**Robot vacuum and mop for small homes**

**Who and why**
- Our customers have hard floors, some rugs and low furniture. They want daily sweeping, vacuuming and damp mopping without attention.
- We sell it under our own brand and a contract manufacturer builds it: 100,000 a year.

**Goals**
- Covers a room in orderly rows. No stored map or app is needed.
- Fits under furniture: at most 90 mm tall and 370 mm across the body, bristles excluded.
- At most 3 kg, dry.
- Runs 1.7 hours in standard mode at 18 W.
- At least 1,000 Pa suction at the fan; filter class E10.
- Holds at least 0.25 L of dust and 0.15 L of water. Mops a strip at least 250 mm wide, and can also work dry.
- Travels at 0.25 m/s or more and crosses rounded sills of 10 mm.
- Stops at stairs and senses light knocks.

**Care**
- Dust, water, filter and brushes are reached without tools.
- One full run a day for three years, in dust, hair and damp.

**Must work with**
- Our 14.4 V service batteries.
- Our dock: 24 V, 0.6 A, two contacts 64 mm apart between centres, 45 mm behind the robot's nose. Dock and remote both signal by infrared.
- Our washable cloth: loop backing, about 4 mm thick.

**Safety**
- IEC 60335 for household appliances. Plastic that holds the battery must be rated UL 94 V-0.

**Cost**
- At most US$60 ex works, packed, without the dock.

# The design

**What 3 kg and 90 mm leave me**

I plan for 2.7 kg dry. With a full tank the weight is about 28 N, and my worst case puts all of it on one wheel as the robot tips over a sill. Three years of daily runs is 1,095 × 1.7 = 1,860 hours.

Height is the scarce dimension. A scanning turret stands some 20 mm proud, so on an 80 mm body it breaks the limit, and it is among the dearest parts such a robot can carry. The $60 aim settles it: a gyroscope on the main board (not in the model yet) and the wheel encoders keep the rows straight. The price is drift in large rooms, still to be worked out from its drift rate.

**Water under dust, at the back**

The tank could stand beside the bin, both of them taller. A full tank would then load one wheel more than the other, and water would have to be led across to the far half of the mop. I stack them instead: tank from 4 to 23 mm above the floor, bin from 23 to 68 mm. One latch releases both toward the rear. The tank then slides 4.4 mm and drops off for filling or dry work.

The dust chamber is about 134 cm² by 22.6 mm, or 0.30 L. The tank is about 144 cm² by 13.9 mm, less its fittings, or 0.19 L to the lid; about 0.16 L of that lies below the vent's mouth. Thin wings carry the tank's floor out to 284 mm for the cloth.

A pump would meter water better, but it needs a motor, a hose and contacts in a part that people rinse. Four felt wicks and a small vent feed the cloth by gravity. The cloth therefore stays wet while the robot is parked, which can harm wood; the feed still needs a shut-off.

**The blower stays in the body**

The blower is 29 mm tall, and only 22.6 mm lies between the bin's floor and the filter frame. It stands ahead of the bin, under a flat duct. Air passes roller, throat, bin, filter, lid, duct and blower, and leaves through eight slots in the left wall.

The 48 mm impeller at 17,000 rpm has a tip speed of 43 m/s. Density times speed squared is about 2,200 Pa, so 1,200 Pa asks for a pressure coefficient of 0.55. At 1,860 hours I want no brushes at that speed, so I buy a brushless unit with ball bearings.

**A roller that rides on the floor**

The roller is 37 mm across its bristles, which stand 7.5 mm out of the core. Held rigidly, it would sink more than half its bristle length into a 4 mm pile. Its housing instead swings on two pegs 49 mm ahead and rises 3.9 mm.

The throat must stay sealed to the bin meanwhile. Its flange is an arc of 78 mm about those pegs, so a soft EPDM lip on the bin meets it equally at every height. The lip overlaps the flange by 1 mm; about half is lost when the bin sits back on its latch.

The mouth is 156 mm wide. Two side brushes reach about 31 mm beyond the bumper and sweep dirt in toward it.

**Wheels that fall into a dip**

Each wheel hangs on a 53.6 mm arm and drops 53.6 × sin 24° = 21.8 mm. With the motor on the wheel's axis, 58 g and a six-wire lead would travel with every drop. I put the motor on the pivot, inside the sleeve that the arm swings on, so the lead only twists. For 7 N at the tyre the spring must pull 7 × 53.6 / 35.5 = 10.6 N; this force is to be tested.

With 28 N on one wheel, the 6 mm steel axle bends at 28 × 9.3 / 20.8 = 12.5 MPa. The inner sintered bush takes about 47 N, or 2 MPa.

**Torque, axis by axis**

- **Wheels.** Carpet drag of a fifth of the weight is 5.6 N, or 0.095 N·m a wheel; the drive is rated at 0.12 N·m. Three spur stages give 51.3:1, so a 4,100 rpm motor turns the 68 mm tyre at 80 rpm, or 0.28 m/s. At the 0.3 N·m peak the last mesh carries 18 N on 4.8 mm of tooth, about 16 MPa.
- **Roller.** I allow 2 N of drag at the bristle tips, which is 0.037 N·m against 0.045 rated. At 1,100 rpm that rating is 5.2 W from an 8 W motor, through 7.9:1.
- **Side brushes.** 0.3 N at 64 mm is 0.019 N·m against 0.025 rated, at about 150 rpm through 37:1.

Brushed motors suit the cost aim here. The motor pinion serves four places, the first gear three and the side gear four, which saves moulds. Acetal mostly runs against nylon. The middle stage of each side drive is nylon on nylon, the price of sharing one gear. If it wears out in tests, slow gear and shaft must swap materials.

**Knocks, edges and the dock**

The bumper wraps the front half and slides 4 mm on the top shell. A knock ahead presses both microswitches; one on the flank turns the bumper about a rib at the nose and presses one. Three downward infrared sensors watch for stairs. Eight infrared pairs look through a dark window, and two receivers find the dock and hear the remote.

**Battery and wiring**

18 W for 1.7 hours is 30.6 Wh. Cells of 2.2 Ah would hold 31.7 Wh, too little once they age, so I take 3.5 Ah: four 18650 cells in series, at 14.4 V, hold 50.4 Wh. They lie in one layer under the main board, behind a door with two screws. A 6 A switch cuts the drives from the pack. Plug-in leads run from the main board, with slack at the wheel pivots and the floating roller, and small forks keep some of them off moving parts. The pack's lead has a loop, so the pack comes out before it is unplugged.

**How 100,000 a year shapes the pieces**

This volume pays for injection moulds, so almost every rigid plastic piece is moulded, with drafted walls of mostly 1.6 to 2.4 mm and bosses for thread-forming screws.

- Chassis and battery door: V-0 ABS.
- Top shell and bumper: PC-ABS, for knocks.
- Bin and tank: polycarbonate, which survives a drop in the sink.
- Wheel arms, their housings and the loaded gear cases: glass-filled nylon, for stiffness.
- Ducts, guard and small parts: ABS. Duct and tank lids are welded ultrasonically, so they need no screws or gaskets.
- Axles are turned, because they need a thread and a flat. The caster stem is cold-headed, bronze bushes are sintered, charging pads stamped, and foam seals and wicks die-cut.

Motors, blower, battery, switches, cliff sensors, ball bearing, pins, screws and filter cartridge are bought.

**Building it and looking after it**

Wheel arms, side drives and roller unit are built first. The chassis takes its pads, sensors, switches and caster, then the drives, blower, ducts and boards. The top shell is held by six screws from below. The bumper goes on from the front and its lower strip traps it. Battery, door and bin module close the job.

The owner pulls out the bin, opens its lid with the filter attached, unclips the roller guard and pulls off the side brushes, all by hand.

**Check against the brief**

- Height: met, 80.2 mm over the button's bezel. Width: met, within a circle of about 334 mm, of 370, that takes in the bumper's lugs.
- Mass: not shown yet; 2.7 kg is planned against 3 kg, and the pieces' weights must be summed.
- Running time: met by calculation with a new pack, 50.4 / 18 = 2.8 hours; to be tested with an aged one. A 2.2 Ah pack would give 1.76 hours when new, only 3.5 % to spare, and fall short once aged. With 3.5 Ah cells of the same 18650 size, 14.4 × 3.5 = 50.4 Wh still covers the 30.6 Wh when worn down to 61 %. They cost more; whether the brand's service batteries can be had with them is to be checked, and whether they hold that much after 1,095 runs is to be tested. Full suction takes 36 W and lasts only 1.4 hours, with a new pack.
- Suction and filter: met at full speed by the bought parts' ratings, 1,200 Pa and E10. Standard mode, at 70 % speed, gives 1,200 × 0.7² = 590 Pa; the buyer must say whether that suffices.
- Capacity: met, 0.30 L of dust up to the filter frame and, with little to spare, about 0.16 L of water below the vent's mouth (144 cm² × 11.9 mm, less fittings). Mop: the tank's floor backs the cloth over 284 mm; whether the cloth wets evenly out to 250 mm is to be tested. Dry work: met.
- Speed: met, 0.28 m/s against 0.25.
- Orderly rows, 10 mm sills, stair stops and light knocks: to be tested. The belly is itself only 10 mm up, and the roller guard and tank hang lower, at 5 and 4 mm, so a sill relies on the nose ramp and the wheels' drop. If the tank's square front edge catches, it needs a ramp.
- Tool-free care: met.
- Three years' life: to be tested; the brushed motors are the doubt, and must become brushless if they fall short of 1,860 hours.
- Battery voltage, and dock contacts at 64 mm and 45 mm: met. Whether the service battery's size and plug fit the bay is to be asked. Charging at 24 V and 0.6 A, and the infrared link to dock and remote: to be tested.
- Cloth: hook tape is provided, and 4 mm just fills the gap under the tank; its grip is to be tested.
- V-0 round the battery: met, provided the ABS grade is listed at the door's 1.8 mm. IEC 60335: to be tested.
- Cost: not costed; a priced parts list must show US$60 before release. The gyroscope, brushed motors, shared gears and wicks serve it.

Weak spots still open are the thin reserve of the throat lip, which must grow if the summed play of latch and housing exceeds it, and short upright shut-offs in the moulds of the guard, roller housing and wheel housings, which will wear first and need replaceable inserts.

design.py (build123d, millimetres) builds the pieces and their assembly, and ends with product, the parts list, where each made piece names the folder of its shop programs. Its other words: bodies: what moves as one, the first standing still; joins: how the copies of a body hold; joints: a tree, each at 0 in the pose drawn; stops: copies that meet at the end of a range; couples: gears, screws, belts and cables; followers: pushed along until they touch; rolls: how it runs on the floor; springs: their two ends; cables: drawn only; order: each copy with the way it comes from, and how far; show: about six seconds of the product at work; along: threaded on before the wire is fixed; bends: pressed aside as the other moves; limbs: a latch, tab or flap that bends as part of its piece; yearly: how many are made in a year; spec: the ratings, loads, sizes and flows of such a product; drives: what moves each axis. Part 1 of 5:

FILE: design.py
"""Robot vacuum and mop. The nose points to +y; the bin and tank slide out toward -y."""
import math
from functools import cache

from build123d import *


# Mouldings and screws
WALL, RIB, THIN = 2.4, 2.0, 1.6
DRAFT, FULL_DRAFT = 0.5, 1
LEAN = math.tan(math.radians(DRAFT))
GAP, TIGHT, PIN_TIGHT = 0.3, 0.04, 0.02  # play at seams; interference of press fits, and of the gear pins
BOSS, PILOT, CLEAR, BITE = 6.0, 2.05, 2.9, 9.0  # for 2.6 thread-forming screws
SMALL_BOSS, SMALL_PILOT, SMALL_CLEAR, SMALL_BITE = 5.2, 1.75, 2.4, 7.0  # for 2.2 thread-forming screws
TINY_PILOT = 1.35  # for 1.7 thread-forming screws
GLASS_PILOT, TINY_GLASS_PILOT = 1.9, 1.45  # for 2.2 and 1.7 screws in glass-filled nylon
LEAD = 0.4  # lead-in chamfers
COVE = WALL / 2  # radius of the inside corners between walls
SHUT_DRAFT = 3  # of the edges along which a mould's halves shut on each other
SHUT_LEAN = math.tan(math.radians(SHUT_DRAFT))
FAR = 200  # beyond the body

# Levels and radii of the body
TANK_Z, BELLY, BIN_Z, LID_Z, RIM_Z, DECK_Z, HEIGHT = 4, 10, 23, 50, 68, 78, 80
FLOOR, CEILING = BELLY + WALL, DECK_Z - WALL
RIM_R, SIDE_R, FOOT_R = 162.5, 161.6, 157
DECK_R, RING_R, RIM_WIDEST_Z = 147.5, 153, 70.5
SPLIT_Y = 2  # the body's side wall ends here, and the bumper's recess begins
STEP_R, STEP_Z, FRONT_R, FRONT_Z, LEDGE_Z = 151, 18.3, 157.5, 40, 73  # behind the bumper
STEP_TOP = STEP_Z + RIB
RAMP_R, RAMP_Z, RAMP_BACK = 141, 16, 24  # the nose's ramp is a cone about a point behind the centre, so it runs out toward the sides
BELLY_CORNER = [(150, 7.5), (157.3, SPLIT_Y)]
SHELL_SCREWS = [(149.5, -5), (124, -72), (43, 94.3)]  # the last two pairs are covered
SHELL_WELL_D, SHELL_BOSS_Z = 6.2, 62
DECK_RIBS_X, DECK_RIBS_Y = (30, 60, 84), (-125, -100, -75, -45, -15, 30, 75)
FLOOR_RIBS_X, FLOOR_RIBS_Y, FLOOR_RIB_Z, NOSE_RIB_X = (-52, -30, 12, 28), (-0.2, 15, 31), 24, 44
BULKHEAD_Y, BULKHEAD_Z, BULKHEAD_GAPS = -58.8, (36, 54), ((-65, 55), (-42, 42))  # stepped round the throat and the duct

# Top panels and button
PANEL_R, PANEL_Y, PANEL_END_R, PANEL_BLEND = 143, 126.5, 338, 70
SEAM_Y, SEAM_R = 84.5, 297
LID_PEGS, FRONT_PEGS, PEG_D = [(0, -110), (0, 60)], [(55, 105), (-55, 105)], 3
PEG_HOLE_D, PEG_SLOT_L = PEG_D + 0.2, PEG_D + 1.8  # one peg of each panel lies in a hole, the other in a slot that takes up the shrinkage
BUTTON_Y, BEZEL, BUTTON_TRAVEL = 107.5, 2.0, 0.3
BUTTON_CORNERS = [(0, -10.5), (16.5, -8.3), (20.8, -3), (13, 10.5)]  # right half of the bezel
BEZEL_GATE = (0, BUTTON_Y + BUTTON_CORNERS[-1][1] - BEZEL / 2)

# Bumper
BUMPER_R, BUMPER_WALL, BUMPER_Z, BUMPER_TOP, BUMPER_TRAVEL = 164.4, 2.3, 18, 79.6, 4
BUMPER_END_Y = SPLIT_Y + BUMPER_TRAVEL + 2
LIP_R = DECK_R + BUMPER_TRAVEL
HOOK_R, HOOK_X, GUIDE_W = LIP_R + RIB + 0.1, 53, 2  # the hook rim holds the nose only
BUMPER_YAW, YAW_SLIDE = 1.3, 1.3  # degrees that a knock on the flank turns it, and how far its nose then stands off the hook rim
LUG_ANGLES, LUG_W, LUG_OUT, LUG_TOP = (17, 66, 114, 163), 15, 2.4, 26
LUG_SCREW_R, LUG_SLOT_L = BUMPER_R + 0.1, 3.5  # the strip's slots lie under the screws' heads
STRIP_R, STRIP_NOTCH_R, SKID_Y, SKID_T = STEP_R + BUMPER_TRAVEL + GAP, 158, (24, 40), 2
WINDOW_X, WINDOW_Z, WINDOW_T, WINDOW_LAP = 142, (41, 57), 1.2, 1.5
WINDOW_END_Y = 81.8  # lands blunt the window's tips inside the bumper
RETURN_ANGLES, RETURN_R, RETURN_Z, RETURN_D = (78, 102), 140, 34, 6  # return springs
BUMP_SWITCH_ANGLES, BUMP_SWITCH_R, BUMP_SWITCH_Z = (58, 122), 152.9, 24.5
BUMP_STOP_ANGLES, BUMP_STOP_R = (53.8, 126.2), 158.6  # the bumper stops here with the switch's lever flat

# Gears as (module, teeth); pinions are shifted out, wheels in
SHIFT, BACKLASH, PRESSURE_ANGLE = 0.3, 0.16, 20
MOTOR_PINION, FIRST_WHEEL, FIRST_PINION = (0.5, 12), (0.5, 44), (0.6, 12)
SECOND_WHEEL, SECOND_PINION, AXLE_WHEEL = (0.6, 48), (0.8, 12), (0.8, 42)
IDLER, ROLLER_WHEEL, SIDE_WHEEL = (0.6, 36), (0.6, 26), (0.5, 40)
PIN_D, PIN_SEAT_D, PINION_W, PINION_BORE_L = 2, 2.05, 6.6, 5.6
CASE_FLOOR, CASE_TOP, COVER_TOP = 2, 12, 14  # along the pins, in the wheel and brush gear cases
GEAR_Z0, GEAR_Z1, PIN_Z = CASE_FLOOR + 0.4, CASE_TOP - 0.4, 0.9
PIN_BOSS_D, PIN_BOSS_L = 4.4, 2  # the pins' seats reach so far into the gears
FIRST_WEB_Z, SECOND_WEB_Z, IDLER_WEB_Z = GEAR_Z0 + 1, GEAR_Z1 - 2, GEAR_Z1 - 3.4
DIMPLE_D, DIMPLE, AXLE_GATE_R = 3, 0.5, 8  # a gate's vestige stays in its dimple


def centres(a, b):
    return a[0] * (a[1] + b[1]) / 2


# Motors of sizes 370, 385 and 310 as (can diameter, can length, shaft diameter, screw size, screw spacing, boss diameter, boss height, shaft length)
WHEEL_MOTOR, BRUSH_MOTOR, SIDE_MOTOR = (24.4, 31, 2, 3, 17, 6.4, 1.7, 8), (27.7, 38, 2.3, 2.5, 16, 10, 2.5, 9), (24.4, 18.3, 2, 2, 17, 6.4, 1.7, 8)
ENCODER_L, MOTOR_PAD = 6, 1

# Wheels and their arms
TYRE_D, TYRE_W, TYRE_X, TREADS, HUB_D = 68, 16, 106, 28, 58
TYRE_BORE = 56.6  # stretched onto the hub
AXLE_Y, AXLE_Z, AXLE_D, AXLE_SEAT_D, AXLE_FLAT = 4, TYRE_D / 2, 6, 6.5, 2.4
AXLE_Z0, AXLE_Z1, AXLE_FLAT_L, AXLE_TAP, AXLE_DRILL, AXLE_PLAY, AXLE_EDGE = -13, 15, 10, 7.5, 10.5, 0.04, 0.3
AXLE_COLLAR_D, AXLE_COLLAR_Z, AXLE_GEAR_W = 7.5, GEAR_Z1 - 1, 4.8
BUSH_D, BUSH_L, BUSH_PLAY, BUSH_FLUTES = 9, 4, 0.02, 10
FIRST_AT = centres(MOTOR_PINION, FIRST_WHEEL)
SECOND_AT = FIRST_AT + centres(FIRST_PINION, SECOND_WHEEL)
ARM_L = SECOND_AT + centres(SECOND_PINION, AXLE_WHEEL)
ARM_X, PIVOT_Y, DROP = TYRE_X + TYRE_W + 1, AXLE_Y + ARM_L, 24
SLEEVE_R, SLEEVE_L, CASE_R = 14.3, 21.5, 20
SLEEVE_SEAT_D = 2 * SLEEVE_R + 0.2  # at the gear case; the seat narrows with the sleeve's draft
ARM_SCREWS = [(9, 0), (-ARM_L - 14.2, 16), (-ARM_L - 14.2, -16)]
LEVER_T, TANG_W, SPRING_ARM, SPRING_X, SPRING_D = 3.2, 2.6, 35.5, 129.5, 6.5
SPRING_POST_Y, SPRING_POST_D, SPRING_Y0 = -10, 3.6, -12.2  # the hooks lie flat round the post and the lever's tang
WELL_X0, WELL_X1, WELL_X2 = 104.4, 130, 141.5  # beside the tyre, behind it, beside the gear case
WELL_Y0, WELL_Y1, WELL_Y2 = -32, -19, 44
HOOD_Z = AXLE_Z + CASE_R
HOOD_TOP = HOOD_Z + RIB
HOOD_END_Y = PIVOT_Y - (LEVER_T / 2 + (HOOD_TOP - AXLE_Z) * math.sin(math.radians(DROP))) / math.cos(math.radians(DROP))
DROP_SWITCH, HOOD_FORKS = (136.8, 37.8), [(127.5, 31), (110, -22)]

# Side brushes
SIDE_HUB, SIDE_ANGLE, DISH_R, DISH_FLAT_R, DISH_Z = (96, 90), 137, 21, 14, 14
SIDE_STEP = centres(MOTOR_PINION, SIDE_WHEEL)
SIDE_CASE_R, SIDE_LID_Z, SIDE_PIN_Z, SIDE_GEAR_Z = 12.7, 28, 15.2, (17.6, 20.8)
SIDE_EARS = [(-14.6, 0), (3 * SIDE_STEP + 14.6, 0)]
SIDE_SHAFT_D, SIDE_SQUARE, SIDE_SHAFT_Z, SIDE_SHAFT_TOP, SIDE_GEAR_W = 6.6, 4.4, 5.5, SIDE_GEAR_Z[0] + 3, 5.8
SIDE_SNAP_Z = 7.6
PINION_ROOM_D = 8.5
COVER_CORNERS = [(72.8, 33), (100.5, 33), (100.5, 70), (FAR, 170), (48.5, 170), (48.5, 99.4), (58.7, 99.4), (72.8, 85.3)]
COVER_SCREWS = [(95, 37), (53.3, 104.2)]
HOOD_SCREWS = [COVER_SCREWS[0], (114, -40.5), (147.2, 12)]
RIDGE, RIDGE_D, RIDGE_H = [(75.5, 74.5), (86, 67.8), (99.5, 66)], 7, 1.4
BRUSH_HUB_D, BRUSH_ARM_R, BRUSH_ARM_W, BRUSH_ARM_Z, BRUSH_R = 22, 21, 6, 6.8, 64
TUFT_D, TUFT_ROOT_R, TUFT_W, TUFT_PHASE = 3, 12, 15, 72

# Main roller and its floating housing
ROLLER_X, ROLLER_Y, ROLLER_R, CORE_D, CORE_BORE, CORE_L = -5, -29, 18.5, 22, 15, 150
ROLLER_Z, CHEVRON, ROW_W, ROW_ROOT_R, ROW_TUFTS, CAP_T = ROLLER_R, 5.2, 2, 9.2, 16, 2.5
TUNNEL_R, TUNNEL_X0, TUNNEL_X1, TUNNEL_Z = 19.5, -90, 74, 11
THROAT_X, THROAT_Z = 50, (30, 39.5)
FLANGE_R, FLANGE_W, FLANGE_Y, FLANGE_TOP = 78, 7, -50.6, 49.2  # the seal's face is an arc about the unit's pivot
FLOAT_Y, FLOAT_ARMS, FLOAT_ARM_W, FLOAT_PEG_D = 20, (69, -88), 4, 5
SINK, FLOAT, FLOAT_STOP_X = 1.5, 4.6, 60  # degrees down and up from where the bristles touch the floor
FLOAT_STOP_Z = ROLLER_Z + TUNNEL_R + RIB + (FLOAT_Y - ROLLER_Y) * math.sin(math.radians(FLOAT))
FLOAT_PEGS = [x + math.copysign(5.2, x) for x in FLOAT_ARMS]
CAP_Z, CAP_SCREW_Y, CAP_PEG_Y = ROLLER_Z + FLOAT_PEG_D / 2 + 0.1, 6.5, -5.5
DRIVE_X, DRIVE_ANGLE, DRIVE_R = 85.6, 45, (12.5, 15.5)
IDLER_AT = centres(ROLLER_WHEEL, IDLER)
DRIVE_FIRST_AT = IDLER_AT + centres(IDLER, FIRST_PINION)
DRIVE_MOTOR_AT = DRIVE_FIRST_AT + FIRST_AT
DRIVE_EAR, SPIGOT_D, DRIVE_SQUARE = 17.5, 20, 5.2
DRIVE_SCREWS = [(DRIVE_MOTOR_AT + 10.5, 0), (-10, 10), (28, -15.8)]
BEARING_D, BEARING_BORE, BEARING_W, BEARING_Z = 19, 10, 5, -8.4  # 6800
ROLLER_TEETH_Z, STUB_BUSH_Z = (5.6, 9.7), 10  # the roller's gear lies between the ball bearing and a bush
STUB_PLAY = 0.2  # the gear's nylon stub swells in the bronze bush
IDLE_BUSH, IDLE_BUSH_X, HAIR_SEAL_BORE = 9, (-94.5, -83), 12.5
IDLE_PIN_D, IDLE_PIN_L, IDLE_PIN_SUNK, IDLE_HEAD_D = 3, 16, 5, 5
GUARD_X, GUARD_Y, GUARD_Z, MOUTH_Z = (-99, 79), (-63, -2), 9, 5
MOUTH_X, MOUTH_Y, MOUTH_FRAME = 78, 14, 3
MOUTH_ROOT_W, MOUTH_DRAFT = 3.6, 17  # the frame widens toward its root, where the roller's room cuts into it
CLIPS_X, CLIP_W, CLIP_Y, CLIP_Z, CLIP_T, BARB = (53, -72.5), 9, -2, 26, 1.9, 0.7
REAR_CLIPS_X, REAR_CLIP_Y, LIP_Y = (62, -72), -54, -49.5
CLIP_POCKET_W, CLIP_POCKET_Y, CLIP_POCKET_Z, FLOOR_END_Y = 18, 11.5, 32, GUARD_Y[1] + 0.7

# Blower and ducts
FAN, FAN_R, FAN_Z, FAN_EYE, FAN_EAR_R, FAN_EAR_ANGLES = (-35, 10), 28, (42, 55), 26, 34, (0, 58, 160)
MOUNT_T, MOUNT_D, FAN_SPIGOT_D = 2, 11.4, 5.2
DUCT_Z, DUCT_X, DUCT_Y, DUCT_R, DUCT_FORK = (56, 65.4), 36, -57.5, 20, (20, -38)
NOZZLE_X, NOZZLE_Y, SEAL_GAP = FAN[0] - FAN_R - 2, (FAN[1] - FAN_R + 0.1, FAN[1] - FAN_R + 18), 1
EXHAUST_X, EXHAUST_Y, EXHAUST_R, EXHAUST_SCREWS = (-99, -74), (-55.5, -34), 158.7, [(-76, 5.5), (-114, -62)]
GRILLE_Y, GRILLE_SLOTS, GRILLE_PITCH, GRILLE_W = -47, 8, 4.2, 2.6
FAN_SOCKET_ANGLE, FAN_SOCKET_R, FAN_SOCKET_Z = 100, 18, 34
FAN_POST_Z = FAN_Z[1] - RIB - 0.8 * MOUNT_T  # the rubber mounts are squeezed by a fifth

# Caster, charging pads, cliff sensors and battery
CASTER_Y, CASTER_WELL_R, CASTER_WELL_Z, CASTER_LIP = 119, 19.5, 29, 0.8
FORK_R, FORK_Z, TRAIL, CASTER_D, CASTER_W, CASTER_PIN_D = 17, (4, 20), 6, 18, 12, 2.5
STEM_D, STEM_TIP_D, STEM_Z, STEM_SHOULDER_Z = 5, 4, (21.5, 55), 46
COLLAR_D, COLLAR_Z, CLIP_GROOVE = 8, (27, 28.5), (3.2, 0.65)  # DIN 6799 groove
CASTER_BUSH_D, CASTER_BUSH_TOP, CASTER_BOSS_Z = 8.5, 50, 52
PAD, PAD_W, PAD_L, PAD_T, PAD_TAB_W, PAD_TAB_L = (32, 119), 15, 17, 0.4, 6, 3
PAD_HOLE_D = 4  # for the wire, which is soldered to the pad's back before the pad is fitted
CLIFF_ANGLES, CLIFF_R, CLIFF_L, CLIFF_W, CLIFF_Z = (29, 90, 151), 144.2, 20, 7, 16
CLIFF_LIFTS, CLIFF_SOCKET_Y, CLIFF_LEDGE_Z = (0, 3.5, 0), 7.5, FLOOR - 0.1  # the front one lies above the ramp
DOOR_X, DOOR_Y, DOOR_R, DOOR_CUT, DOOR_T, DOOR_SCREW = 71, (46, 97.6), 14, 13, 1.8, (31, 99)
SCOOP_D, SCOOP_DEPTH = 13, 1.4
DOOR_TAB_X, DOOR_TAB_W, DOOR_TAB_L = 40, 10, 2.8
BAY_X, BAY_Y, BAY_Z, LEAD_HOLE = 66.5, (50, 88.5), 31.2, (25, 69.25)  # for four 18650 cells
CELL_D, CELL_L = 18.4, 65
LABEL_X, LABEL_Y = 24.5, (11, 40)

# Bin, latch and tank
BIN_Y, BIN_X, BIN_CORNER_Y, RAIL_X, BIN_TOP, LID_X = -60, 105, -76.5, 99.6, RIM_Z - 0.4, 86
RAIL_RAMP = (9, 5.5)  # length and fall
FLAP_Y, FLAP_Z, FLAP_PEG_D, FLAP_X, FLAP_SWING = -64.2, 46.5, 2.8, THROAT_X + 2, 65
SADDLE_MOUTH, SADDLE_SLIT = 2.45, 7
INLET_Z, SILL_Z, OUTLET_Z, SEAL_T, SEAL_W = (29.5, 42.5), 33, (57.5, 63.5), 4, 4
LIP_SEAL_H, LIP_SEAL_FLARE, LIP_SEAL_TILT, LIP_SEAL_BITE = 6.2, 2.3, 13, 1  # the bite takes up the play of the bin's latch
LID_WALL, GASKET_T, GASKET_GAP, GASKET_W = 3.2, 2, 1.3, 3.2
HINGE, HINGE_PIN_L, EAR_X, EAR_Y, EAR_Z, EAR_R, LID_SWING = (-62.8, 62), 8, (86.1, 88.8), -71, 46, 2.8, 105  # of the bin's lid
LID_SNAP_Y, LID_TAB_W, LID_CATCH_Z, THUMB_X, THUMB_W = -115, 12, 35, 92, 18
FILTER_X, FILTER_Y, FILTER_Z, FRAME_CLIP_Y, FRAME_CLIP_W, FRAME_CLIP_Z = 55, (-128, -74), 60.5, -94, 10, 59
LATCH_X, LATCH_SILL_Z, LATCH_LEDGE_Z, LATCH_Y, LATCH_T, LATCH_TRAVEL = 16.5, 37, 48, -149, 3.2, 4
LATCH_BOX_X, LATCH_BOX_Y, LATCH_SPRING_Y, LATCH_SPRING_D, KEEPER_X = 32, -137.5, -153.6, 6.5, 24.5
LATCH_WING_X, LATCH_FIN_X, LATCH_NOSE_Y, LATCH_RAMP = 18.4, 6, -142.6, 36
TANK_X, TANK_Y, WING_X, WING_Y, WING_FROM = 98, -65.5, 142, -62, (83, -100)
NOTCH = [(25, -128.5), (41, -165)]
NOTCH_LIP_X, NOTCH_LIP_Z, NOTCH_RIB_X, TANK_SEAM, TANK_SEAM_X = 35.5, 18, 20.6, (1.8, 2.8), 117
TANK_HOOKS, TOE_W, TOE_L, TANK_TRAVEL = [(93, -86), (99.5, -116)], 6, 4, 4.4
DETENT, DETENT_H, TONGUE_W, TONGUE_L = (106, -102.5), 0.9, 6, 13.4
TANK_WALL, WELD_Z, WELD_STEP, DIRECTOR = 2.8, 20.3, 1.8, 0.4  # the ledge that the tank's lid is welded to
WICKS_X, WICK_Y, WICK_L, WICK_W, WICK_T, WICK_TIGHT = (-71, -33, 33, 71), -90.5, 13, 8, 3, 0.8
STRIP_W, STRIP_SINK, LONG_STRIP, SHORT_STRIP = 15, 0.6, (86.5, -76.5, 0, 97), (87.5, -111, 35, 62)  # x, y, angle, length
VALVE, VALVE_D, PLUG_D, PLUG_T, VENT = (-45.5, -131), 23, 19, 2, (47, -137.5)
FILLER, FILLER_D, FILLER_WELL, FILLER_WELL_Z, TETHER_L, TETHER_PEG_D, PULL_TAB_L = (26, -98), 13, (-30, 36, 23), 19, 23, 3.6, 19
TAIL_Y, TAIL_D, TAIL_W, TAIL_SCREW_X, TAIL_FORK_X = -141.5, 14, 5.5, 15.5, 10.5

# Boards and switches
BOARD_T, BOARD_X, BOARD_Y, BOARD_Z = 1.6, 85, (46, 106), 52
BOARD_POSTS = [(x, y) for x in (-60, 0, 60) for y in (59, 84)]
SENSOR_R, SENSOR_END, SENSOR_TAB, SENSOR_Z = (143, 154.6), 31, (30, 129), 43
SENSOR_POST, SENSOR_END_POST = (16.5, 143), (151.6, 42.5)  # x and y; radius and angle
IR_ANGLES, IR_PITCH, IR_TIP_R, IR_SLOT_W, IR_SLOT_Z, BAFFLE_R = (35, 50, 65, 80), 10, 156.6, 4.6, 49.5, 149  # of the right half
DOCK_EYE, DOCK_SLOT_X, DOCK_SLOT_Z = (4.6, 143), 14, 54
KEY_X, KEY_W, KEY_Z, KEY_POST_X = 32, 20, 69, 27
SWITCH_L, SWITCH_W, SWITCH_Y, SWITCH_HOLE_X, SWITCH_HOLE_D = 12.8, 5.8, (-1.5, 5), 3.25, 2  # subminiature size, measured from its holes
BIN_SWITCH, BIN_SWITCH_ANGLE = (91.5, -54.3, 21), 182
ROCKER_ANGLE, ROCKER_W, ROCKER_Z = 198, 13.5, (57, 65.5)

SOCKETS = {  # on the main board: x, y, turn
    "right wheel": (73, 50.5, 0), "left wheel": (-73, 50.5, 0), "right drop": (58, 50.5, 0), "left drop": (-58, 50.5, 0),
    "right cliff": (80.5, 65, 90), "left cliff": (-80.5, 65, 90), "right side": (80.5, 79, 90), "left side": (-80.5, 79, 90),
    "right bump": (80.5, 89, 90), "left bump": (-80.5, 89, 90), "roller": (43, 51, 0), "bin": (31, 50.5, 0), "battery": (13, 51, 0),
    "blower": (-45, 50.5, 0), "switch": (-15, 51, 0), "dock": (74.25, 101, 0), "front cliff": (58, 101.5, 0), "sensors": (-66, 101.5, 0), "button": (-20, 84, 0)}
SPARE_WAY = ("right side", "left side", "blower", "dock")  # an empty last way sets these plugs apart from those with another pin-out
SENSOR_SOCKET, KEY_SOCKET = (0, 133), (-16, -3)


# ---- Outlines and features that many pieces share

ADD, CUT, KEEP = Mode.ADD, Mode.SUBTRACT, Mode.INTERSECT


def polar(r, angle, centre=(0, 0)):
    return centre[0] + r * math.cos(math.radians(angle)), centre[1] + r * math.sin(math.radians(angle))


def paired(*points):
    return [(side * x, y) for x, y in points for side in (1, -1)]


def rect(x0, x1, y0, y1, radius=0):
    with BuildSketch() as outline:
        with Locations(((x0 + x1) / 2, (y0 + y1) / 2)):
            Rectangle(abs(x1 - x0), abs(y1 - y0))
        if radius:
            fillet(outline.vertices(), radius)
    return outline.sketch


def centred(width, height, radius=0):
    return rect(-width / 2, width / 2, -height / 2, height / 2, radius)


def discs(d, *places):
    with BuildSketch() as outline:
        with Locations(*(places or [(0, 0)])):
            Circle(d / 2)
    return outline.sketch


def slot(length, width, place, toward):
    """A slot that points toward another place."""
    with BuildSketch() as outline:
        with Locations(place):
            SlotOverall(length, width, rotation=math.degrees(math.atan2(toward[1] - place[1], toward[0] - place[0])))
    return outline.sketch


def polygon(*corners, radius=0):
    area = sum(a[0] * b[1] - a[1] * b[0] for a, b in zip(corners, corners[1:] + corners[:1]))
    with BuildSketch() as outline:
        Polygon(*(corners if area > 0 else corners[::-1]), align=None)
        if radius:
            fillet(outline.vertices(), radius)
    return outline.sketch


def symmetric(*right_half, radius=0):
    return polygon(*right_half, *((-x, y) for x, y in right_half[::-1] if x), radius=radius)


def profile(*steps):
    """A closed outline of lines; a step of two points is an arc through the first to the second."""
    here, edges = steps[0], []
    for step in (*steps[1:], steps[0]):
        if isinstance(step[0], tuple):
            edges.append(Edge.make_three_point_arc(here, *step))
            here = step[1]
        elif math.dist(step, here) > 1e-6:
            edges.append(Edge.make_line(here, step))
            here = step
    with BuildSketch() as outline:
        add(Face(Wire(edges)))
    return outline.sketch


def teardrop(r0, r1, length):
    """Two circles, at the origin and at x = length, joined by their tangents."""
    slant = math.degrees(math.acos((r0 - r1) / length))
    return profile(polar(r0, slant), ((-r0, 0), polar(r0, -slant)), polar(r1, -slant, (length, 0)),
                   ((length + r1, 0), polar(r1, slant, (length, 0))))


def flipped(outline):
    return outline.mirror(Plane.YZ)


def both(outline):
    return Sketch(outline.faces() + flipped(outline).faces())


def grown(outline, amount):
    with BuildSketch() as larger:
        add(outline)
        offset(amount=amount, kind=Kind.INTERSECTION)
    return larger.sketch


def drawn(outline, z0, z1, draft=DRAFT):
    """An outline extruded from z0 to z1, narrowing on its way by the draft."""
    solids = []
    for face in outline.faces():
        solid = Solid.extrude(Pos(0, 0, z0) * face, (0, 0, z1 - z0))
        if draft:
            walls = [f for f in solid.faces() if abs(f.normal_at().Z) < 0.5]
            solid = solid.draft(walls, Plane((0, 0, z0), z_dir=(0, 0, z1 - z0)), draft)
        solids.append(solid)
    return Part(solids)


def pad(outline, z0, z1, draft=DRAFT):
    add(drawn(outline, z0, z1, draft))


def pocket(outline, z0, z1, draft=DRAFT):
    add(drawn(outline, z0, z1, draft), mode=CUT)


def along_x(outline, x0, x1, draft=0):
    """An outline in (y, z), extruded along x."""
    return Plane.YZ * drawn(outline, x0, x1, draft)


def along_y(outline, y0, y1, draft=0):
    """An outline in (x, z), extruded along y."""
    return Plane.XZ * drawn(outline, -y0, -y1, draft)


def turned(*steps):
    """A profile in (radius, z), revolved about z."""
    with BuildPart() as body:
        revolve(Plane.XZ * profile(*steps), Axis.Z)
    return body.part


def coved(room, mouth, radius=COVE):
    """A hollow, or the wall round it, with its corners rounded, all but those round its mouth, which lies at that height."""
    with BuildPart() as hollow:
        add(room)
        fillet([edge for edge in hollow.edges() if abs(edge.center().Z - mouth) > 0.01], radius)
    return hollow.part


def round_root(z, radius=COVE):
    """Rounds the corner in which the last feature stands on the floor at z."""
    fillet(edges(Select.LAST).filter_by_position(Axis.Z, z - 0.01, z + 0.01).filter_by(Edge.is_interior), radius)


def rooted(body, z, radius=RIB / 2):
    """A feature with a rounded root, to stand on a floor at z."""
    floor = drawn(centred(2 * FAR, 2 * FAR), z, z - WALL, 0)
    with BuildPart() as feature:
        add(floor)
        add(body)
        round_root(z, radius)
        add(floor, mode=CUT)
    return feature.part


def bosses(places, z0, z1, small=False, bite=None, pilot=None):
    """Screw bosses from z0 to z1, with their pilot holes from z1."""
    pad(discs(SMALL_BOSS if small else BOSS, *places), z0, z1)
    depth = bite or (SMALL_BITE if small else BITE)
    pocket(discs(pilot or (SMALL_PILOT if small else PILOT), *places), z1, z1 - math.copysign(depth, z1 - z0))


def lead_in(d, z, way, *places, size=LEAD):
    """Chamfers the mouths of bores that run up (way 1) or down (way -1) from z."""
    cone = turned((0, z), (d / 2 + size, z), (d / 2 - 0.1, z + way * (size + 0.1)), (0, z + way * (size + 0.1)))
    add([Pos(*place) * cone for place in places or [(0, 0)]], mode=CUT)


def switch_seat(place, pilot=TINY_PILOT):
    """A peg for one hole of a microswitch, and a screw's pilot under the other."""
    add(place * drawn(discs(SWITCH_HOLE_D - 0.15, (-SWITCH_HOLE_X, 0)), 0, 3, 0))
    add(place * drawn(discs(pilot, (SWITCH_HOLE_X, 0)), 0, -5), mode=CUT)


def wire_fork(place, z0, z1):
    """Two prongs that keep a lead, which runs along x, clear of moving parts."""
    for side in (1, -1):
        pad(place * rect(-1.5, 1.5, side * 1.7, side * (1.7 + THIN)), z0, z1)


def placed(place, points):
    return [tuple((place * Pos(*p)).position)[:2] for p in points]


def behind(y):
    return rect(-FAR, FAR, -FAR, y)


def ahead(y):
    return rect(-FAR, FAR, y, FAR)


@cache
def teeth(gear, shift):
    """Involute teeth. A pinion has a tooth on the x axis, a wheel a gap."""
    module, count = gear
    pressure = math.radians(PRESSURE_ANGLE)
    pitch_r = module * count / 2
    base_r, tip_r, root_r = pitch_r * math.cos(pressure), pitch_r + module * (1 + shift), pitch_r - module * (1.25 - shift)
    thickness = module * (math.pi / 2 + 2 * shift * math.tan(pressure) - BACKLASH)
    foot_r, pitch = max(base_r, root_r), 360 / count

    def half(r):
        roll = math.acos(min(1, base_r / r))
        return math.degrees(thickness / (2 * pitch_r) + math.tan(pressure) - pressure - math.tan(roll) + roll)

    radii, steps = (foot_r, (foot_r + tip_r) / 2, tip_r), []
    for k in range(count):
        middle = pitch * (k + 0.5 * (shift < 0))
        up, down = ([polar(r, middle + side * half(r)) for r in radii] for side in (-1, 1))
        steps += [polar(root_r, middle - half(foot_r)), up[0], (up[1], up[2]), down[2], (down[1], down[0]), polar(root_r, middle + half(foot_r))]
    return profile(*steps)


def side_r(z):
    """The radius of the side wall, which slopes in below the bin's floor."""
    return SIDE_R - (z - BIN_Z) * LEAN if z > BIN_Z else FOOT_R + (SIDE_R - FOOT_R) * (z - TANK_Z) / (BIN_Z - TANK_Z)


def bumper_r(z):
    return BUMPER_R - (z - BUMPER_Z) * LEAN


@cache
def side_hull():
    low, *upper = ((side_r(z), z) for z in (TANK_Z + 0.8, BIN_Z, RIM_Z))
    return turned((0, TANK_Z), (FOOT_R - 0.8, TANK_Z), ((FOOT_R - 0.2, TANK_Z + 0.24), low), *upper, (0, RIM_Z))


@cache
def side_room(wall=WALL + 0.4):
    return turned((0, TANK_Z), (FOOT_R - wall, TANK_Z), (SIDE_R - wall, BIN_Z), (SIDE_R - wall + (HEIGHT - BIN_Z) * LEAN, HEIGHT), (0, HEIGHT))


# ---- Where the mechanisms lie

SIDES = (1, -1)  # right, left
ARMS = [Plane((s * ARM_X, PIVOT_Y, AXLE_Z), x_dir=(0, 1, 0), z_dir=(s, 0, 0)).location for s in SIDES]
AXLES = [arm * Pos(-ARM_L, 0) for arm in ARMS]
SIDE_DRIVES = [Pos(s * SIDE_HUB[0], SIDE_HUB[1]) * Rot(0, 0, 90 + s * (SIDE_ANGLE - 90)) for s in SIDES]
SIDE_BRUSHES = [Pos(s * SIDE_HUB[0], SIDE_HUB[1]) * Rot(0, 0, 90 + s * (TUFT_PHASE - 90)) for s in SIDES]
DRIVE = Plane((DRIVE_X, ROLLER_Y, ROLLER_Z), x_dir=(0, *polar(1, DRIVE_ANGLE)), z_dir=(1, 0, 0)).location
DRIVE_EARS = [(DRIVE_EAR, s * DRIVE_EAR) for s in SIDES]
DRIVE_LUGS = [tuple((DRIVE * Pos(*p)).position)[1:] for p in DRIVE_EARS]
ROLLER = Pos(ROLLER_X, ROLLER_Y, ROLLER_Z)
CASTER = Pos(0, CASTER_Y)
FLAP = Pos(ROLLER_X, FLAP_Y, FLAP_Z)
CLIFFS = [Rot(0, 0, a) * Pos(CLIFF_R, 0) * Rot(0, 0, 180 * (a > 90)) for a in CLIFF_ANGLES]
CLIFF_SENSORS = [Pos(0, 0, lift) * place for place, lift in zip(CLIFFS, CLIFF_LIFTS)]
IR_PAIRS = [Rot(0, 0, 90 - side * (90 - a)) for side in SIDES for a in IR_ANGLES]
SENSOR_POSTS = paired(SENSOR_POST, polar(*SENSOR_END_POST))
FAN_EARS = [polar(FAN_EAR_R, a, FAN) for a in FAN_EAR_ANGLES]
CAP_SCREWS = [(x, FLOAT_Y + CAP_SCREW_Y) for x in FLOAT_PEGS]
STRIP_SCREWS = [polar(LUG_SCREW_R, a) for a in LUG_ANGLES]
BUMP_SEATS = [Rot(0, 0, a) * Pos(BUMP_SWITCH_R, 0, BUMP_SWITCH_Z) * Rot(0, 0, -90) for a in BUMP_SWITCH_ANGLES]
BUMP_SWITCHES = [BUMP_SEATS[0] * Pos(0, 0, SWITCH_W) * Rot(0, 180, 0), BUMP_SEATS[1]]  # both levers point to the nose
DROP_SWITCHES = [Pos(DROP_SWITCH[0], DROP_SWITCH[1], HOOD_TOP + SWITCH_W) * Rot(0, 180, 0), Pos(-DROP_SWITCH[0], DROP_SWITCH[1], HOOD_TOP)]
BIN_SENSE = Pos(*BIN_SWITCH) * Rot(0, 0, BIN_SWITCH_ANGLE)
STRIPS = {spec: [Pos(s * spec[0], spec[1]) * Rot(0, 0, s * spec[2]) for s in SIDES] for spec in (LONG_STRIP, SHORT_STRIP)}
WICKS = [(x, WICK_Y) for x in WICKS_X]
FLIP, TO_X, TO_Y = Rot(180, 0, 0), Rot(0, 90, 0), Rot(-90, 0, 0)


# ---- Chassis and covers

def door_outline(play=0.0):
    x, (y0, y1) = DOOR_X + play, (DOOR_Y[0] - play, DOOR_Y[1] + play)
    with BuildSketch() as outline:
        add(symmetric((x, y0), (x, y1 - DOOR_CUT), (x - DOOR_CUT, y1)))
        fillet(outline.vertices().group_by(Axis.Y)[0], DOOR_R + play)
        add(discs(9 + 2 * play, *paired(DOOR_SCREW)))
    return outline.sketch


@cache
def cover_outline(play=0.0):
    with BuildSketch() as outline:
        add(polygon(*COVER_CORNERS))
        fillet(outline.vertices().group_by(Axis.Y)[0], 3)
        if play:
            offset(amount=play, kind=Kind.INTERSECTION)
        add(rect(0, SIDE_HUB[0] + 8, 0, FAR), mode=KEEP)
        add(discs(2 * (DISH_R + 1.2 + play), SIDE_HUB))
        add(discs(2 * (STEP_R - WALL - 0.5 + play)), mode=KEEP)
    return outline.sketch


def dish(wall=0.0):
    """The hollow in which a side brush turns."""
    return Pos(*SIDE_HUB) * turned((0, BELLY + wall), (DISH_R + wall / 2, BELLY + wall), (DISH_FLAT_R + wall / 2, DISH_Z + wall), (0, DISH_Z + wall))


def nose_ramp(wall=0.0):
    """What lies under the slope that lifts the nose onto a sill."""
    r0, r1 = RAMP_R + RAMP_BACK - wall / 4, STEP_R + RAMP_BACK - wall / 4
    return Pos(0, -RAMP_BACK) * turned((r0, BELLY + wall), (r0, BELLY), (FAR, BELLY), (FAR, RAMP_Z + wall), (r1, RAMP_Z + wall))


def scoops():
    """The hollows that lead a driver to the door's screws."""
    cone = turned((0, BELLY), (SCOOP_D / 2, BELLY), (BOSS / 2, BELLY + SCOOP_DEPTH), (0, BELLY + SCOOP_DEPTH)) & drawn(ahead(DOOR_Y[1] - DOOR_SCREW[1]), BELLY, FLOOR, 0)
    return [Pos(*place) * cone for place in paired(DOOR_SCREW)]


def grille(reach=SIDE_R):
    """The exhaust's slots in the left wall"""
    with BuildSketch() as slots:
        with Locations((GRILLE_Y, sum(FAN_Z) / 2)):
            with GridLocations(GRILLE_PITCH, 0, GRILLE_SLOTS, 1):
                SlotOverall(FAN_Z[1] - FAN_Z[0] - 2 * THIN, GRILLE_W, rotation=90)
    return along_x(slots.sketch, -reach, -WELL_X2 + 4) - side_room(WALL + 0.6)


def well_outline(wall=WALL, front=WELL_Y2):
    """The wall round the right wheel and its gear case."""
    return polygon((WELL_X0 - wall, WELL_Y0 - wall), (WELL_X1 + wall, WELL_Y0 - wall), (WELL_X1 + wall, WELL_Y1 - wall),
                   (WELL_X2 + wall, WELL_Y1 - wall), (WELL_X2 + wall, front), (WELL_X0 - wall, front))


def sleeve_seat():
    """The bore that the saddles and the housing form round the right arm's sleeve."""
    return along_x(discs(SLEEVE_SEAT_D, (PIVOT_Y, AXLE_Z)), ARM_X, WELL_X0 - 2 * WALL, DRAFT)


def well_wall():
    """The right well's wall, which runs on as a saddle for the arm's sleeve; its corners and its root are rounded."""
    with BuildSketch() as outside:
        add([well_outline(), rect(WELL_X0 - WALL, WELL_X0, WELL_Y2 - 1, PIVOT_Y + 8)])
        fillet(outside.vertices().filter_by_position(Axis.Y, -FAR, 0), COVE)
    with BuildSketch() as inside:
        add(well_outline(0, FAR))
        fillet(inside.vertices(), COVE)
    with BuildPart() as wall:
        add(rooted(drawn(outside.sketch, FLOOR, AXLE_Z), FLOOR))
        pocket(inside.sketch, FLOOR, AXLE_Z, -DRAFT)
        add(drawn(discs(2 * (STEP_R - GAP)), FLOOR, AXLE_Z, 0), mode=KEEP)
    return wall.part


def clip_pockets(wall=0.0):
    """Room for the fingers at the guard's clips. The open ends lean, since the mould's halves shut there."""
    plan = Sketch([rect(x - CLIP_POCKET_W / 2 - wall, x + CLIP_POCKET_W / 2 + wall, -CLIP_POCKET_Y, CLIP_POCKET_Y + wall).face() for x in CLIPS_X])
    pockets = coved(drawn(plan, BELLY + wall, CLIP_POCKET_Z + wall), BELLY + wall, COVE + wall / 2)
    return (rooted(pockets, FLOOR) if wall else pockets) & drawn(ahead(FLOOR_END_Y - WALL * SHUT_LEAN), BELLY, HEIGHT, SHUT_DRAFT)


def door_tabs(y0, y1, play=0.0):
    return both(rect(DOOR_TAB_X - DOOR_TAB_W / 2 - play, DOOR_TAB_X + DOOR_TAB_W / 2 + play, DOOR_Y[0] + y0, DOOR_Y[0] + y1))


@cache
def chassis_hollows():
    """The wells that open toward the floor, the ramp, the reliefs for the door's tabs, the cliff sensors' mouths with room for their barbs, and the eyes that guide the return springs."""
    half = RETURN_D / 2 + 0.5
    eyes = [Rot(0, 0, a) * drawn(rect(FRONT_R - WALL - 0.1, FRONT_R + 0.1, -half, half), RETURN_Z + RETURN_D / 2 + GAP, BELLY, -SHUT_DRAFT) for a in RETURN_ANGLES]
    cliffs = [drawn(place * (centred(CLIFF_W + GAP, CLIFF_L + GAP) + centred(5, CLIFF_L + 2)), CLIFF_LEDGE_Z + lift, BELLY, -DRAFT) for place, lift in zip(CLIFFS, CLIFF_LIFTS)]
    r, seat, z = CASTER_WELL_R, (CASTER_BUSH_D - TIGHT) / 2, CASTER_WELL_Z
    corner = (r - (z - BELLY) * LEAN - COVE, z - COVE)
    caster_well = turned((0, BELLY), (r + CASTER_LIP, BELLY), (r, BELLY + CASTER_LIP), (corner[0] + COVE, corner[1]), (polar(COVE, 45, corner), (corner[0], z)),
                         (seat + LEAD, z), (seat - LEAD * LEAN, z + LEAD), (seat - (CASTER_BUSH_TOP - z) * LEAN, CASTER_BUSH_TOP), (0, CASTER_BUSH_TOP))
    return [coved(drawn(rect(-BAY_X, BAY_X, *BAY_Y), BELLY, BAY_Z), BELLY), CASTER * caster_well,
            drawn(discs(SHELL_WELL_D + 0.4, *paired(*SHELL_SCREWS)), BELLY, SHELL_BOSS_Z - WALL), clip_pockets(), drawn(door_tabs(0.8, 5, 1), BELLY, FLOOR + 2.8), *eyes,
            nose_ramp(), *cliffs]


@cache
def chassis_windows():
    """The openings that are formed from above: for the cliff sensors, and for the door's tabs."""
    return [*(drawn(place * centred(CLIFF_W + GAP, CLIFF_L + GAP), CLIFF_LEDGE_Z + lift, CLIFF_Z + lift, -DRAFT) for place, lift in zip(CLIFFS, CLIFF_LIFTS)),
            drawn(door_tabs(-DOOR_TAB_L - 0.6, 1.3, 0.8), FLOOR + 3, BELLY + DOOR_T - 0.1, SHUT_DRAFT)]

@cache
def make_chassis():
    rear_y, bay_y = SPLIT_Y - WALL, FLOOR_END_Y
    with BuildPart() as horn:
        pad(polygon((BIN_X, SPLIT_Y), (FAR, SPLIT_Y), (FAR, BIN_CORNER_Y + BIN_X - FAR), (BIN_X, BIN_CORNER_Y)), BELLY, RIM_Z)
        add(side_hull(), mode=KEEP)
        x = BIN_X + WALL
        room = polygon((0, 10), (FRONT_R - WALL, 10), (FRONT_R - WALL, rear_y), (FAR, rear_y), (FAR, BIN_CORNER_Y + 1 + x - FAR),
                       (x, BIN_CORNER_Y + 1), (x, WELL_Y0 - 1.5), (0, WELL_Y0 - 1.5))
        add(drawn(room, RIM_Z + 1, FLOOR) & side_room(), mode=CUT)
        corners = horn.edges(Select.LAST).filter_by(Edge.is_interior)
        fillet([edge for edge in corners if edge.center().Y < WELL_Y0 - WALL and abs(edge.center().Z - BIN_Z) > 0.01], COVE)
        pocket(rect(BIN_X - 1, x + 2, WELL_Y0 - WALL - 0.8, WELL_Y0), RIM_Z, AXLE_Z)
        # Webs tie the rear screw's well to the walls
        x, y = SHELL_SCREWS[1]
        webs = rect(BIN_X + 1, x, y - RIB / 2, y + RIB / 2) + Pos(x, y) * Rot(0, 0, math.degrees(math.atan2(y, x))) * rect(0, SIDE_R - 1.5 - math.hypot(x, y), -RIB / 2, RIB / 2)
        add(drawn(webs, FLOOR, SHELL_BOSS_Z - 2) & side_room(1))
        pad(rect(x - THIN / 2, x + THIN / 2, y, WELL_Y0 - 1), FLOOR, AXLE_Z - 1)
    with BuildPart() as chassis:
        # Front half: floor, the step that the bumper's strip slides under, and the front wall
        rise, corner = (FRONT_Z - STEP_TOP) * LEAN, (FRONT_R - WALL - COVE, STEP_TOP + COVE)
        add(turned((0, BELLY), (STEP_R - 0.1, BELLY), (STEP_R, STEP_Z), (FRONT_R, STEP_Z), (FRONT_R, STEP_TOP), (FRONT_R - rise, FRONT_Z),
                   (FRONT_R - WALL + rise, FRONT_Z), (FRONT_R - WALL, corner[1]), (polar(COVE, -45, corner), (corner[0], STEP_TOP)),
                   (STEP_R - WALL, STEP_TOP), (STEP_R - WALL - 0.1, FLOOR), (0, FLOOR)))
        add(drawn(ahead(rear_y), BELLY, RIM_Z), mode=KEEP)
        add((nose_ramp(WALL) & drawn(discs(2 * STEP_R - 1), BELLY, STEP_TOP, 0)) - drawn(both(cover_outline(GAP)), STEP_TOP, BELLY))
        add([horn.part, horn.part.mirror(Plane.YZ)])
        end_wall = polygon((rear_y - 0.1, BELLY), (SPLIT_Y + 0.05, BELLY), (SPLIT_Y + 0.15, STEP_Z + 1), (rear_y, STEP_Z + 1))
        add([along_x(end_wall, side * (STEP_R - 1), side * (FRONT_R - 0.1)) for side in SIDES])
        pad(both(polygon(*BELLY_CORNER, (BELLY_CORNER[0][0], SPLIT_Y))), STEP_Z, BELLY)
        # Floor beside the brush unit and the bin
        floor = rect(-BIN_X - 1, BIN_X + 1, bay_y, SPLIT_Y) + both(rect(RAIL_X, BIN_X + 1, BIN_CORNER_Y, SPLIT_Y)) + rect(GUARD_X[1] + 1, BIN_X, GUARD_Y[0] - 1, SPLIT_Y)
        pad(floor, BELLY, FLOOR, 0)
        # Rails with ramped ends and stops for the bin, and the seat of its switch
        rails = drawn(both(rect(RAIL_X + 0.2, RAIL_X + 0.2 + WALL, BIN_CORNER_Y + 0.2, BIN_Y + 1)), FLOOR, BIN_Z - 0.1)
        add(rails - along_x(Pos(BIN_CORNER_Y, BIN_Z) * polygon((0, 0), (RAIL_RAMP[0], 0), (0, -RAIL_RAMP[1])), -FAR, FAR))
        pad(both(rect(RAIL_X + 0.2, BIN_X + 1, BIN_Y, BIN_Y + WALL)), FLOOR, BIN_Z + 5)
        pad(BIN_SENSE * Pos(0, 0, -BIN_SWITCH[2]) * centred(11, 4, 1), FLOOR, BIN_SWITCH[2])
        switch_seat(BIN_SENSE)
        # Wheel wells, with saddles for the arms' sleeves
        wall = well_wall()
        add([wall, wall.mirror(Plane.YZ)])
        pad(both(rect(ARM_X - WALL - 0.2, ARM_X - 0.2, WELL_Y2 + 0.5, PIVOT_Y + 6) + rect(ARM_X + COVER_TOP + 0.1, ARM_X + COVER_TOP + 0.1 + WALL, WELL_Y2 + 6.5, PIVOT_Y - 2)), FLOOR, AXLE_Z)
        pocket(rect(0, DRIVE_X + COVER_TOP + 1.6, ROLLER_Y - 13, ROLLER_Y + 13.5), BELLY, FLOOR + COVE, 0)  # room for the roller's gear case
        add([sleeve_seat(), sleeve_seat().mirror(Plane.YZ)], mode=CUT)
        pocket(both(polygon((WELL_X0, WELL_Y0 + 3), (WELL_X1, WELL_Y0 + 3), (WELL_X1, WELL_Y1 + 5.5), (WELL_X2, WELL_Y1 + 5.5), (WELL_X2, WELL_Y2),
                            (WELL_X2 - 3, WELL_Y2 + 6), (ARM_X - 0.2, WELL_Y2 + 6), (ARM_X - 0.2, WELL_Y2), (WELL_X0, WELL_Y2))), BELLY, FLOOR, 0)
        relief = polygon((PIVOT_Y - 2.6, STEP_Z - 2.7), (PIVOT_Y + 6.6, STEP_TOP + 0.6), (PIVOT_Y - 2.6, STEP_TOP + 0.6))
        add([along_x(relief, side * (ARM_X + 5), side * (ARM_X + COVER_TOP + 0.1)) for side in SIDES], mode=CUT)
        # Ribs stiffen the floor under the blower and beside the caster
        pad(both(rect(NOSE_RIB_X - THIN / 2, NOSE_RIB_X + THIN / 2, SHELL_SCREWS[2][1], FAR)) & discs(2 * STEP_R - 2), FLOOR, FLOOR_RIB_Z + 6)
        ribs = [rect(x - THIN / 2, x + THIN / 2, FLOOR_RIBS_Y[0], BAY_Y[0] - 1) for x in FLOOR_RIBS_X]
        pad(ribs[0] + ribs[1:] + [rect(CLIPS_X[1] + 10, CLIPS_X[0] - 10, y - THIN / 2, y + THIN / 2) for y in FLOOR_RIBS_Y], FLOOR, FLOOR_RIB_Z)
        # Battery bay, caster well, clip pockets and the wells of the shell's screws
        pad(door_outline(WALL), FLOOR, BELLY + DOOR_T + WALL, 0)
        pad(rect(-BAY_X - WALL, BAY_X + WALL, BAY_Y[0] - WALL, BAY_Y[1] + WALL, 4.5), FLOOR, BAY_Z + WALL)
        add(CASTER * rooted(coved(drawn(discs(2 * (CASTER_WELL_R + WALL)), FLOOR, CASTER_WELL_Z + WALL), FLOOR, COVE + WALL), FLOOR))
        add(CASTER * rooted(drawn(discs(CASTER_BUSH_D + 2 * RIB), CASTER_WELL_Z, CASTER_BOSS_Z), CASTER_WELL_Z + WALL))
        pad(discs(SHELL_WELL_D + 4.2, *paired(*SHELL_SCREWS[::2])), FLOOR, SHELL_BOSS_Z)
        add(rooted(drawn(discs(SHELL_WELL_D + 4.2, *paired(SHELL_SCREWS[1])), FLOOR, SHELL_BOSS_Z), FLOOR))
        x, y = SHELL_SCREWS[0]
        pad(both(rect(WELL_X2 + 1, x, y - 3.5, y + 3.5)), FLOOR, AXLE_Z - 1)
        pad(both(polygon((x + 0.5, y + 3), (x + 3, y + 0.5), (FRONT_R - 1, rear_y + 0.2), (FRONT_R - 3, SPLIT_Y - 0.6))), FLOOR, SHELL_BOSS_Z - 1)
        pocket(both(polygon((148, 0.7), (153, 0.7), (153, 2.3), (149.3, 5.1), (148, 5.1))), STEP_TOP + 1, FLOOR)  # cores the belly's corner out
        add(clip_pockets(WALL))
        # Openings for the side covers, with the tabs that these are screwed to
        pocket(both(cover_outline(GAP)), BELLY, BELLY + DOOR_T + WALL, 0)
        add([dish(), dish().mirror(Plane.YZ)], mode=CUT)
        (x0, y0), (x1, y1) = COVER_SCREWS
        pad(both(rect(x0 - 4, WELL_X0 - 1, y0 - 6.5, y0 + 4) + rect(x1 - 7.5, x1 + 3.3, y1 - 7, y1 + 3.3, 2)), FLOOR, FLOOR + WALL, 0)
        pad(discs(BOSS, *paired(COVER_SCREWS[1])), FLOOR, FLOOR + BITE + 1.5)
        x, y = HOOD_SCREWS[2]
        pad(both(rect(WELL_X2 + 1, x - 0.5, y - 2.2, y + 2.2)), FLOOR, AXLE_Z - 0.5)
        bosses(paired(*HOOD_SCREWS), FLOOR, AXLE_Z)
        pad(discs(BOSS, *paired(DOOR_SCREW)), FLOOR, FLOOR + BITE + 3)
        # Collars for the cliff sensors, troughs for the return springs, seats and notches for switches, stops for the bumper
        for place, lift in zip(CLIFFS, CLIFF_LIFTS):
            pad(place * centred(CLIFF_W + 2 * THIN, CLIFF_L + 2 * THIN), FLOOR, CLIFF_Z + lift)
        half, seat_z = RETURN_D / 2 + 1, RETURN_Z - RETURN_D / 2 - 0.2
        for turn in (Rot(0, 0, a) for a in RETURN_ANGLES):
            trough = rect(RETURN_R - WALL, FRONT_R - 1, -half - RIB, half + RIB) - rect(RETURN_R + 0.2, FAR, -half, half)
            add((turn * drawn(trough, FLOOR, FRONT_Z - 0.2)) - drawn(discs(2 * FAR) - discs(2 * STEP_R - 2), BELLY, STEP_Z + 1, 0))
            pad(turn * rect(RETURN_R - 1, RETURN_R + 2, -half - 1, half + 1), FLOOR, seat_z)
            pad(turn * rect(STEP_R - 1, STEP_R + 1, -half - 1, half + 1), STEP_TOP, seat_z)
        for a, place in zip(BUMP_SWITCH_ANGLES, BUMP_SEATS):
            pocket(Rot(0, 0, a) * centred(2 * FAR, SWITCH_L + 6) & ahead(100) - discs(2 * STEP_R), FRONT_Z, STEP_TOP)
            pad(place * Pos(0, 0, -BUMP_SWITCH_Z) * centred(11, 4, 1), STEP_TOP, BUMP_SWITCH_Z)
            switch_seat(place)
        for a in BUMP_STOP_ANGLES:
            pad(Rot(0, 0, a) * rect(FRONT_R - 1, BUMP_STOP_R + 0.1, -THIN, THIN), STEP_Z, BUMP_SWITCH_Z + SWITCH_W)
        pocket(Rot(0, 0, ROCKER_ANGLE) * rect(STEP_R, FAR, -ROCKER_W / 2 - 0.05, ROCKER_W / 2 + 0.05), RIM_Z, ROCKER_Z[0])
        # Saddles and rests of the brush unit's arms; posts for blower and boards
        for arm, peg in zip(FLOAT_ARMS, FLOAT_PEGS):
            pad(rect(peg - 2, peg + 2, FLOAT_Y + CAP_PEG_Y - 2, FLOAT_Y + CAP_SCREW_Y), FLOOR, CAP_Z)
            pad(discs(2.4, (peg, FLOAT_Y + CAP_PEG_Y)), CAP_Z, CAP_Z + RIB, 0)
            pocket(rect(peg - 4, peg + 4, FLOAT_Y - FLOAT_PEG_D / 2 - 0.1, FLOAT_Y + FLOAT_PEG_D / 2 + 0.1), CAP_Z, ROLLER_Z - FLOAT_PEG_D / 2 - 0.1)
            pad(rect(arm - 2, arm + 2, bay_y + 0.5, bay_y + 0.5 + WALL), FLOOR, ROLLER_Z - 3 - (FLOAT_Y - bay_y - 0.5) * math.tan(math.radians(SINK)))
        bosses(CAP_SCREWS, FLOOR, CAP_Z, small=True)
        with Locations(*FAN_EARS):
            pad(discs(BOSS + 0.6) + centred(MOUNT_D - 0.4, 1.7) + centred(1.7, MOUNT_D - 0.4), FLOOR, FAN_POST_Z)
            pad(discs(FAN_SPIGOT_D), FAN_POST_Z, FAN_Z[1])
            pocket(discs(PILOT), FAN_Z[1], FAN_Z[1] - 16)
        add(rooted(drawn(discs(BOSS, *BOARD_POSTS), BAY_Z + 1, BOARD_Z), BAY_Z + WALL))
        pocket(discs(PILOT, *BOARD_POSTS), BOARD_Z, BOARD_Z - 16)
        bosses(SENSOR_POSTS[:2], FLOOR, SENSOR_Z, bite=16)
        r, a = SENSOR_END_POST
        pad(both(Rot(0, 0, a) * rect(r, FRONT_R - 1, -2.2, 2.2)), STEP_TOP, FRONT_Z - 0.2)
        bosses(SENSOR_POSTS[2:], STEP_TOP, SENSOR_Z, bite=16)
        # The exhaust's way through the left horn, and its bosses
        pocket(rect(-BIN_X - WALL - 1, -BIN_X + 1, EXHAUST_Y[0] - 0.6, WELL_Y0), RIM_Z, FAN_Z[0] - GAP)
        add(grille(), mode=CUT)
        bosses(EXHAUST_SCREWS[:1], CLIP_POCKET_Z + 1, FAN_Z[0], bite=7.5)
        bosses(EXHAUST_SCREWS[1:], FLOOR, FAN_Z[0], bite=16)
        # Hollows, recesses and holes from below
        add([*chassis_hollows(), *chassis_windows(), *scoops()], mode=CUT)
        pocket(door_outline(GAP), BELLY, BELLY + DOOR_T, 0)
        pocket(discs(PILOT, *paired(COVER_SCREWS[0], COVER_SCREWS[1])), FLOOR, FLOOR + BITE)
        pocket(discs(BOSS + 2.4, *paired(DOOR_SCREW)), BELLY, FLOOR + 0.4, 0)
        pocket(discs(PILOT, *paired(DOOR_SCREW)), FLOOR, FLOOR + BITE + 0.5)
        pocket(discs(CLEAR, *paired(*SHELL_SCREWS)), SHELL_BOSS_Z, SHELL_BOSS_Z - WALL, 0)
        pocket(discs(STEM_TIP_D + 0.6, (0, CASTER_Y)), CASTER_BOSS_Z, CASTER_BUSH_TOP, 0)
        pocket(Pos(*LEAD_HOLE) * centred(20, 10, 2), BAY_Z + WALL, BAY_Z, 0)
        pocket(rect(-LABEL_X - 0.5, LABEL_X + 0.5, LABEL_Y[0] - 0.5, LABEL_Y[1] + 0.5, 2), BELLY, BELLY + 0.3, 0)
        for place in paired(PAD):
            with Locations(place):
                pocket(centred(PAD_W + 3, PAD_L + 3, 3), BELLY, BELLY + PAD_T, 0)
                pocket(discs(PAD_HOLE_D), BELLY, FLOOR, 0)
                with GridLocations(0, PAD_L + 0.4, 1, 2):
                    pocket(centred(PAD_TAB_W + 0.6, 1.4), BELLY, FLOOR, 0)
    return chassis.part


def make_battery_door():
    with BuildPart() as door:
        pad(door_outline(), BELLY, BELLY + DOOR_T, 0)
        pad(discs(BOSS + 2, *paired(DOOR_SCREW)), BELLY + DOOR_T, FLOOR + 0.4, 0)
        add(scoops(), mode=CUT)
        pocket(discs(BOSS - 0.4, *paired(DOOR_SCREW)), BELLY, BELLY + SCOOP_DEPTH, 0)
        pocket(discs(CLEAR, *paired(DOOR_SCREW)), BELLY, FLOOR + 0.4, 0)
        # Tabs hook over the floor at the rear edge, and ribs locate the cells
        pad(door_tabs(-DOOR_TAB_L, 1.2), BELLY + DOOR_T, BELLY + DOOR_T + THIN, 0)
        middle = sum(BAY_Y) / 2
        pad(rect(-BAY_X + 0.4, BAY_X - 0.4, middle - 0.7, middle + 0.7), BELLY + DOOR_T, BELLY + DOOR_T + 2.8, 0)
        for y in (BAY_Y[0] + 0.3, BAY_Y[1] - 1.7):
            pad(rect(-BAY_X + 8, BAY_X - 8, y, y + 1.4), BELLY + DOOR_T, BELLY + DOOR_T + 2.8, 0)
    return door.part


@cache
def shell_room():
    rear = turned((0, FRONT_Z - 1), (RIM_R - WALL + 0.4, FRONT_Z - 1), (RIM_R - WALL, RIM_WIDEST_Z), ((158.4, 73.6), (154.5, 74.8)), (DECK_R, CEILING - 0.6), (DECK_R - WALL, CEILING), (0, CEILING))
    r, z = FRONT_R - WALL, LEDGE_Z - WALL
    front = turned((0, FRONT_Z - 1), (r + (z - FRONT_Z + 1) * LEAN, FRONT_Z - 1), (r, z), (DECK_R - WALL + 0.1, z), (DECK_R - WALL, CEILING), (0, CEILING))
    return coved(front, FRONT_Z - 1) + (rear & drawn(behind(SPLIT_Y - WALL), FRONT_Z - 1, HEIGHT))


def button_outline(inset=0.0):
    return Pos(0, BUTTON_Y) * grown(symmetric(*BUTTON_CORNERS, radius=4), -inset) if inset else Pos(0, BUTTON_Y) * symmetric(*BUTTON_CORNERS, radius=4)
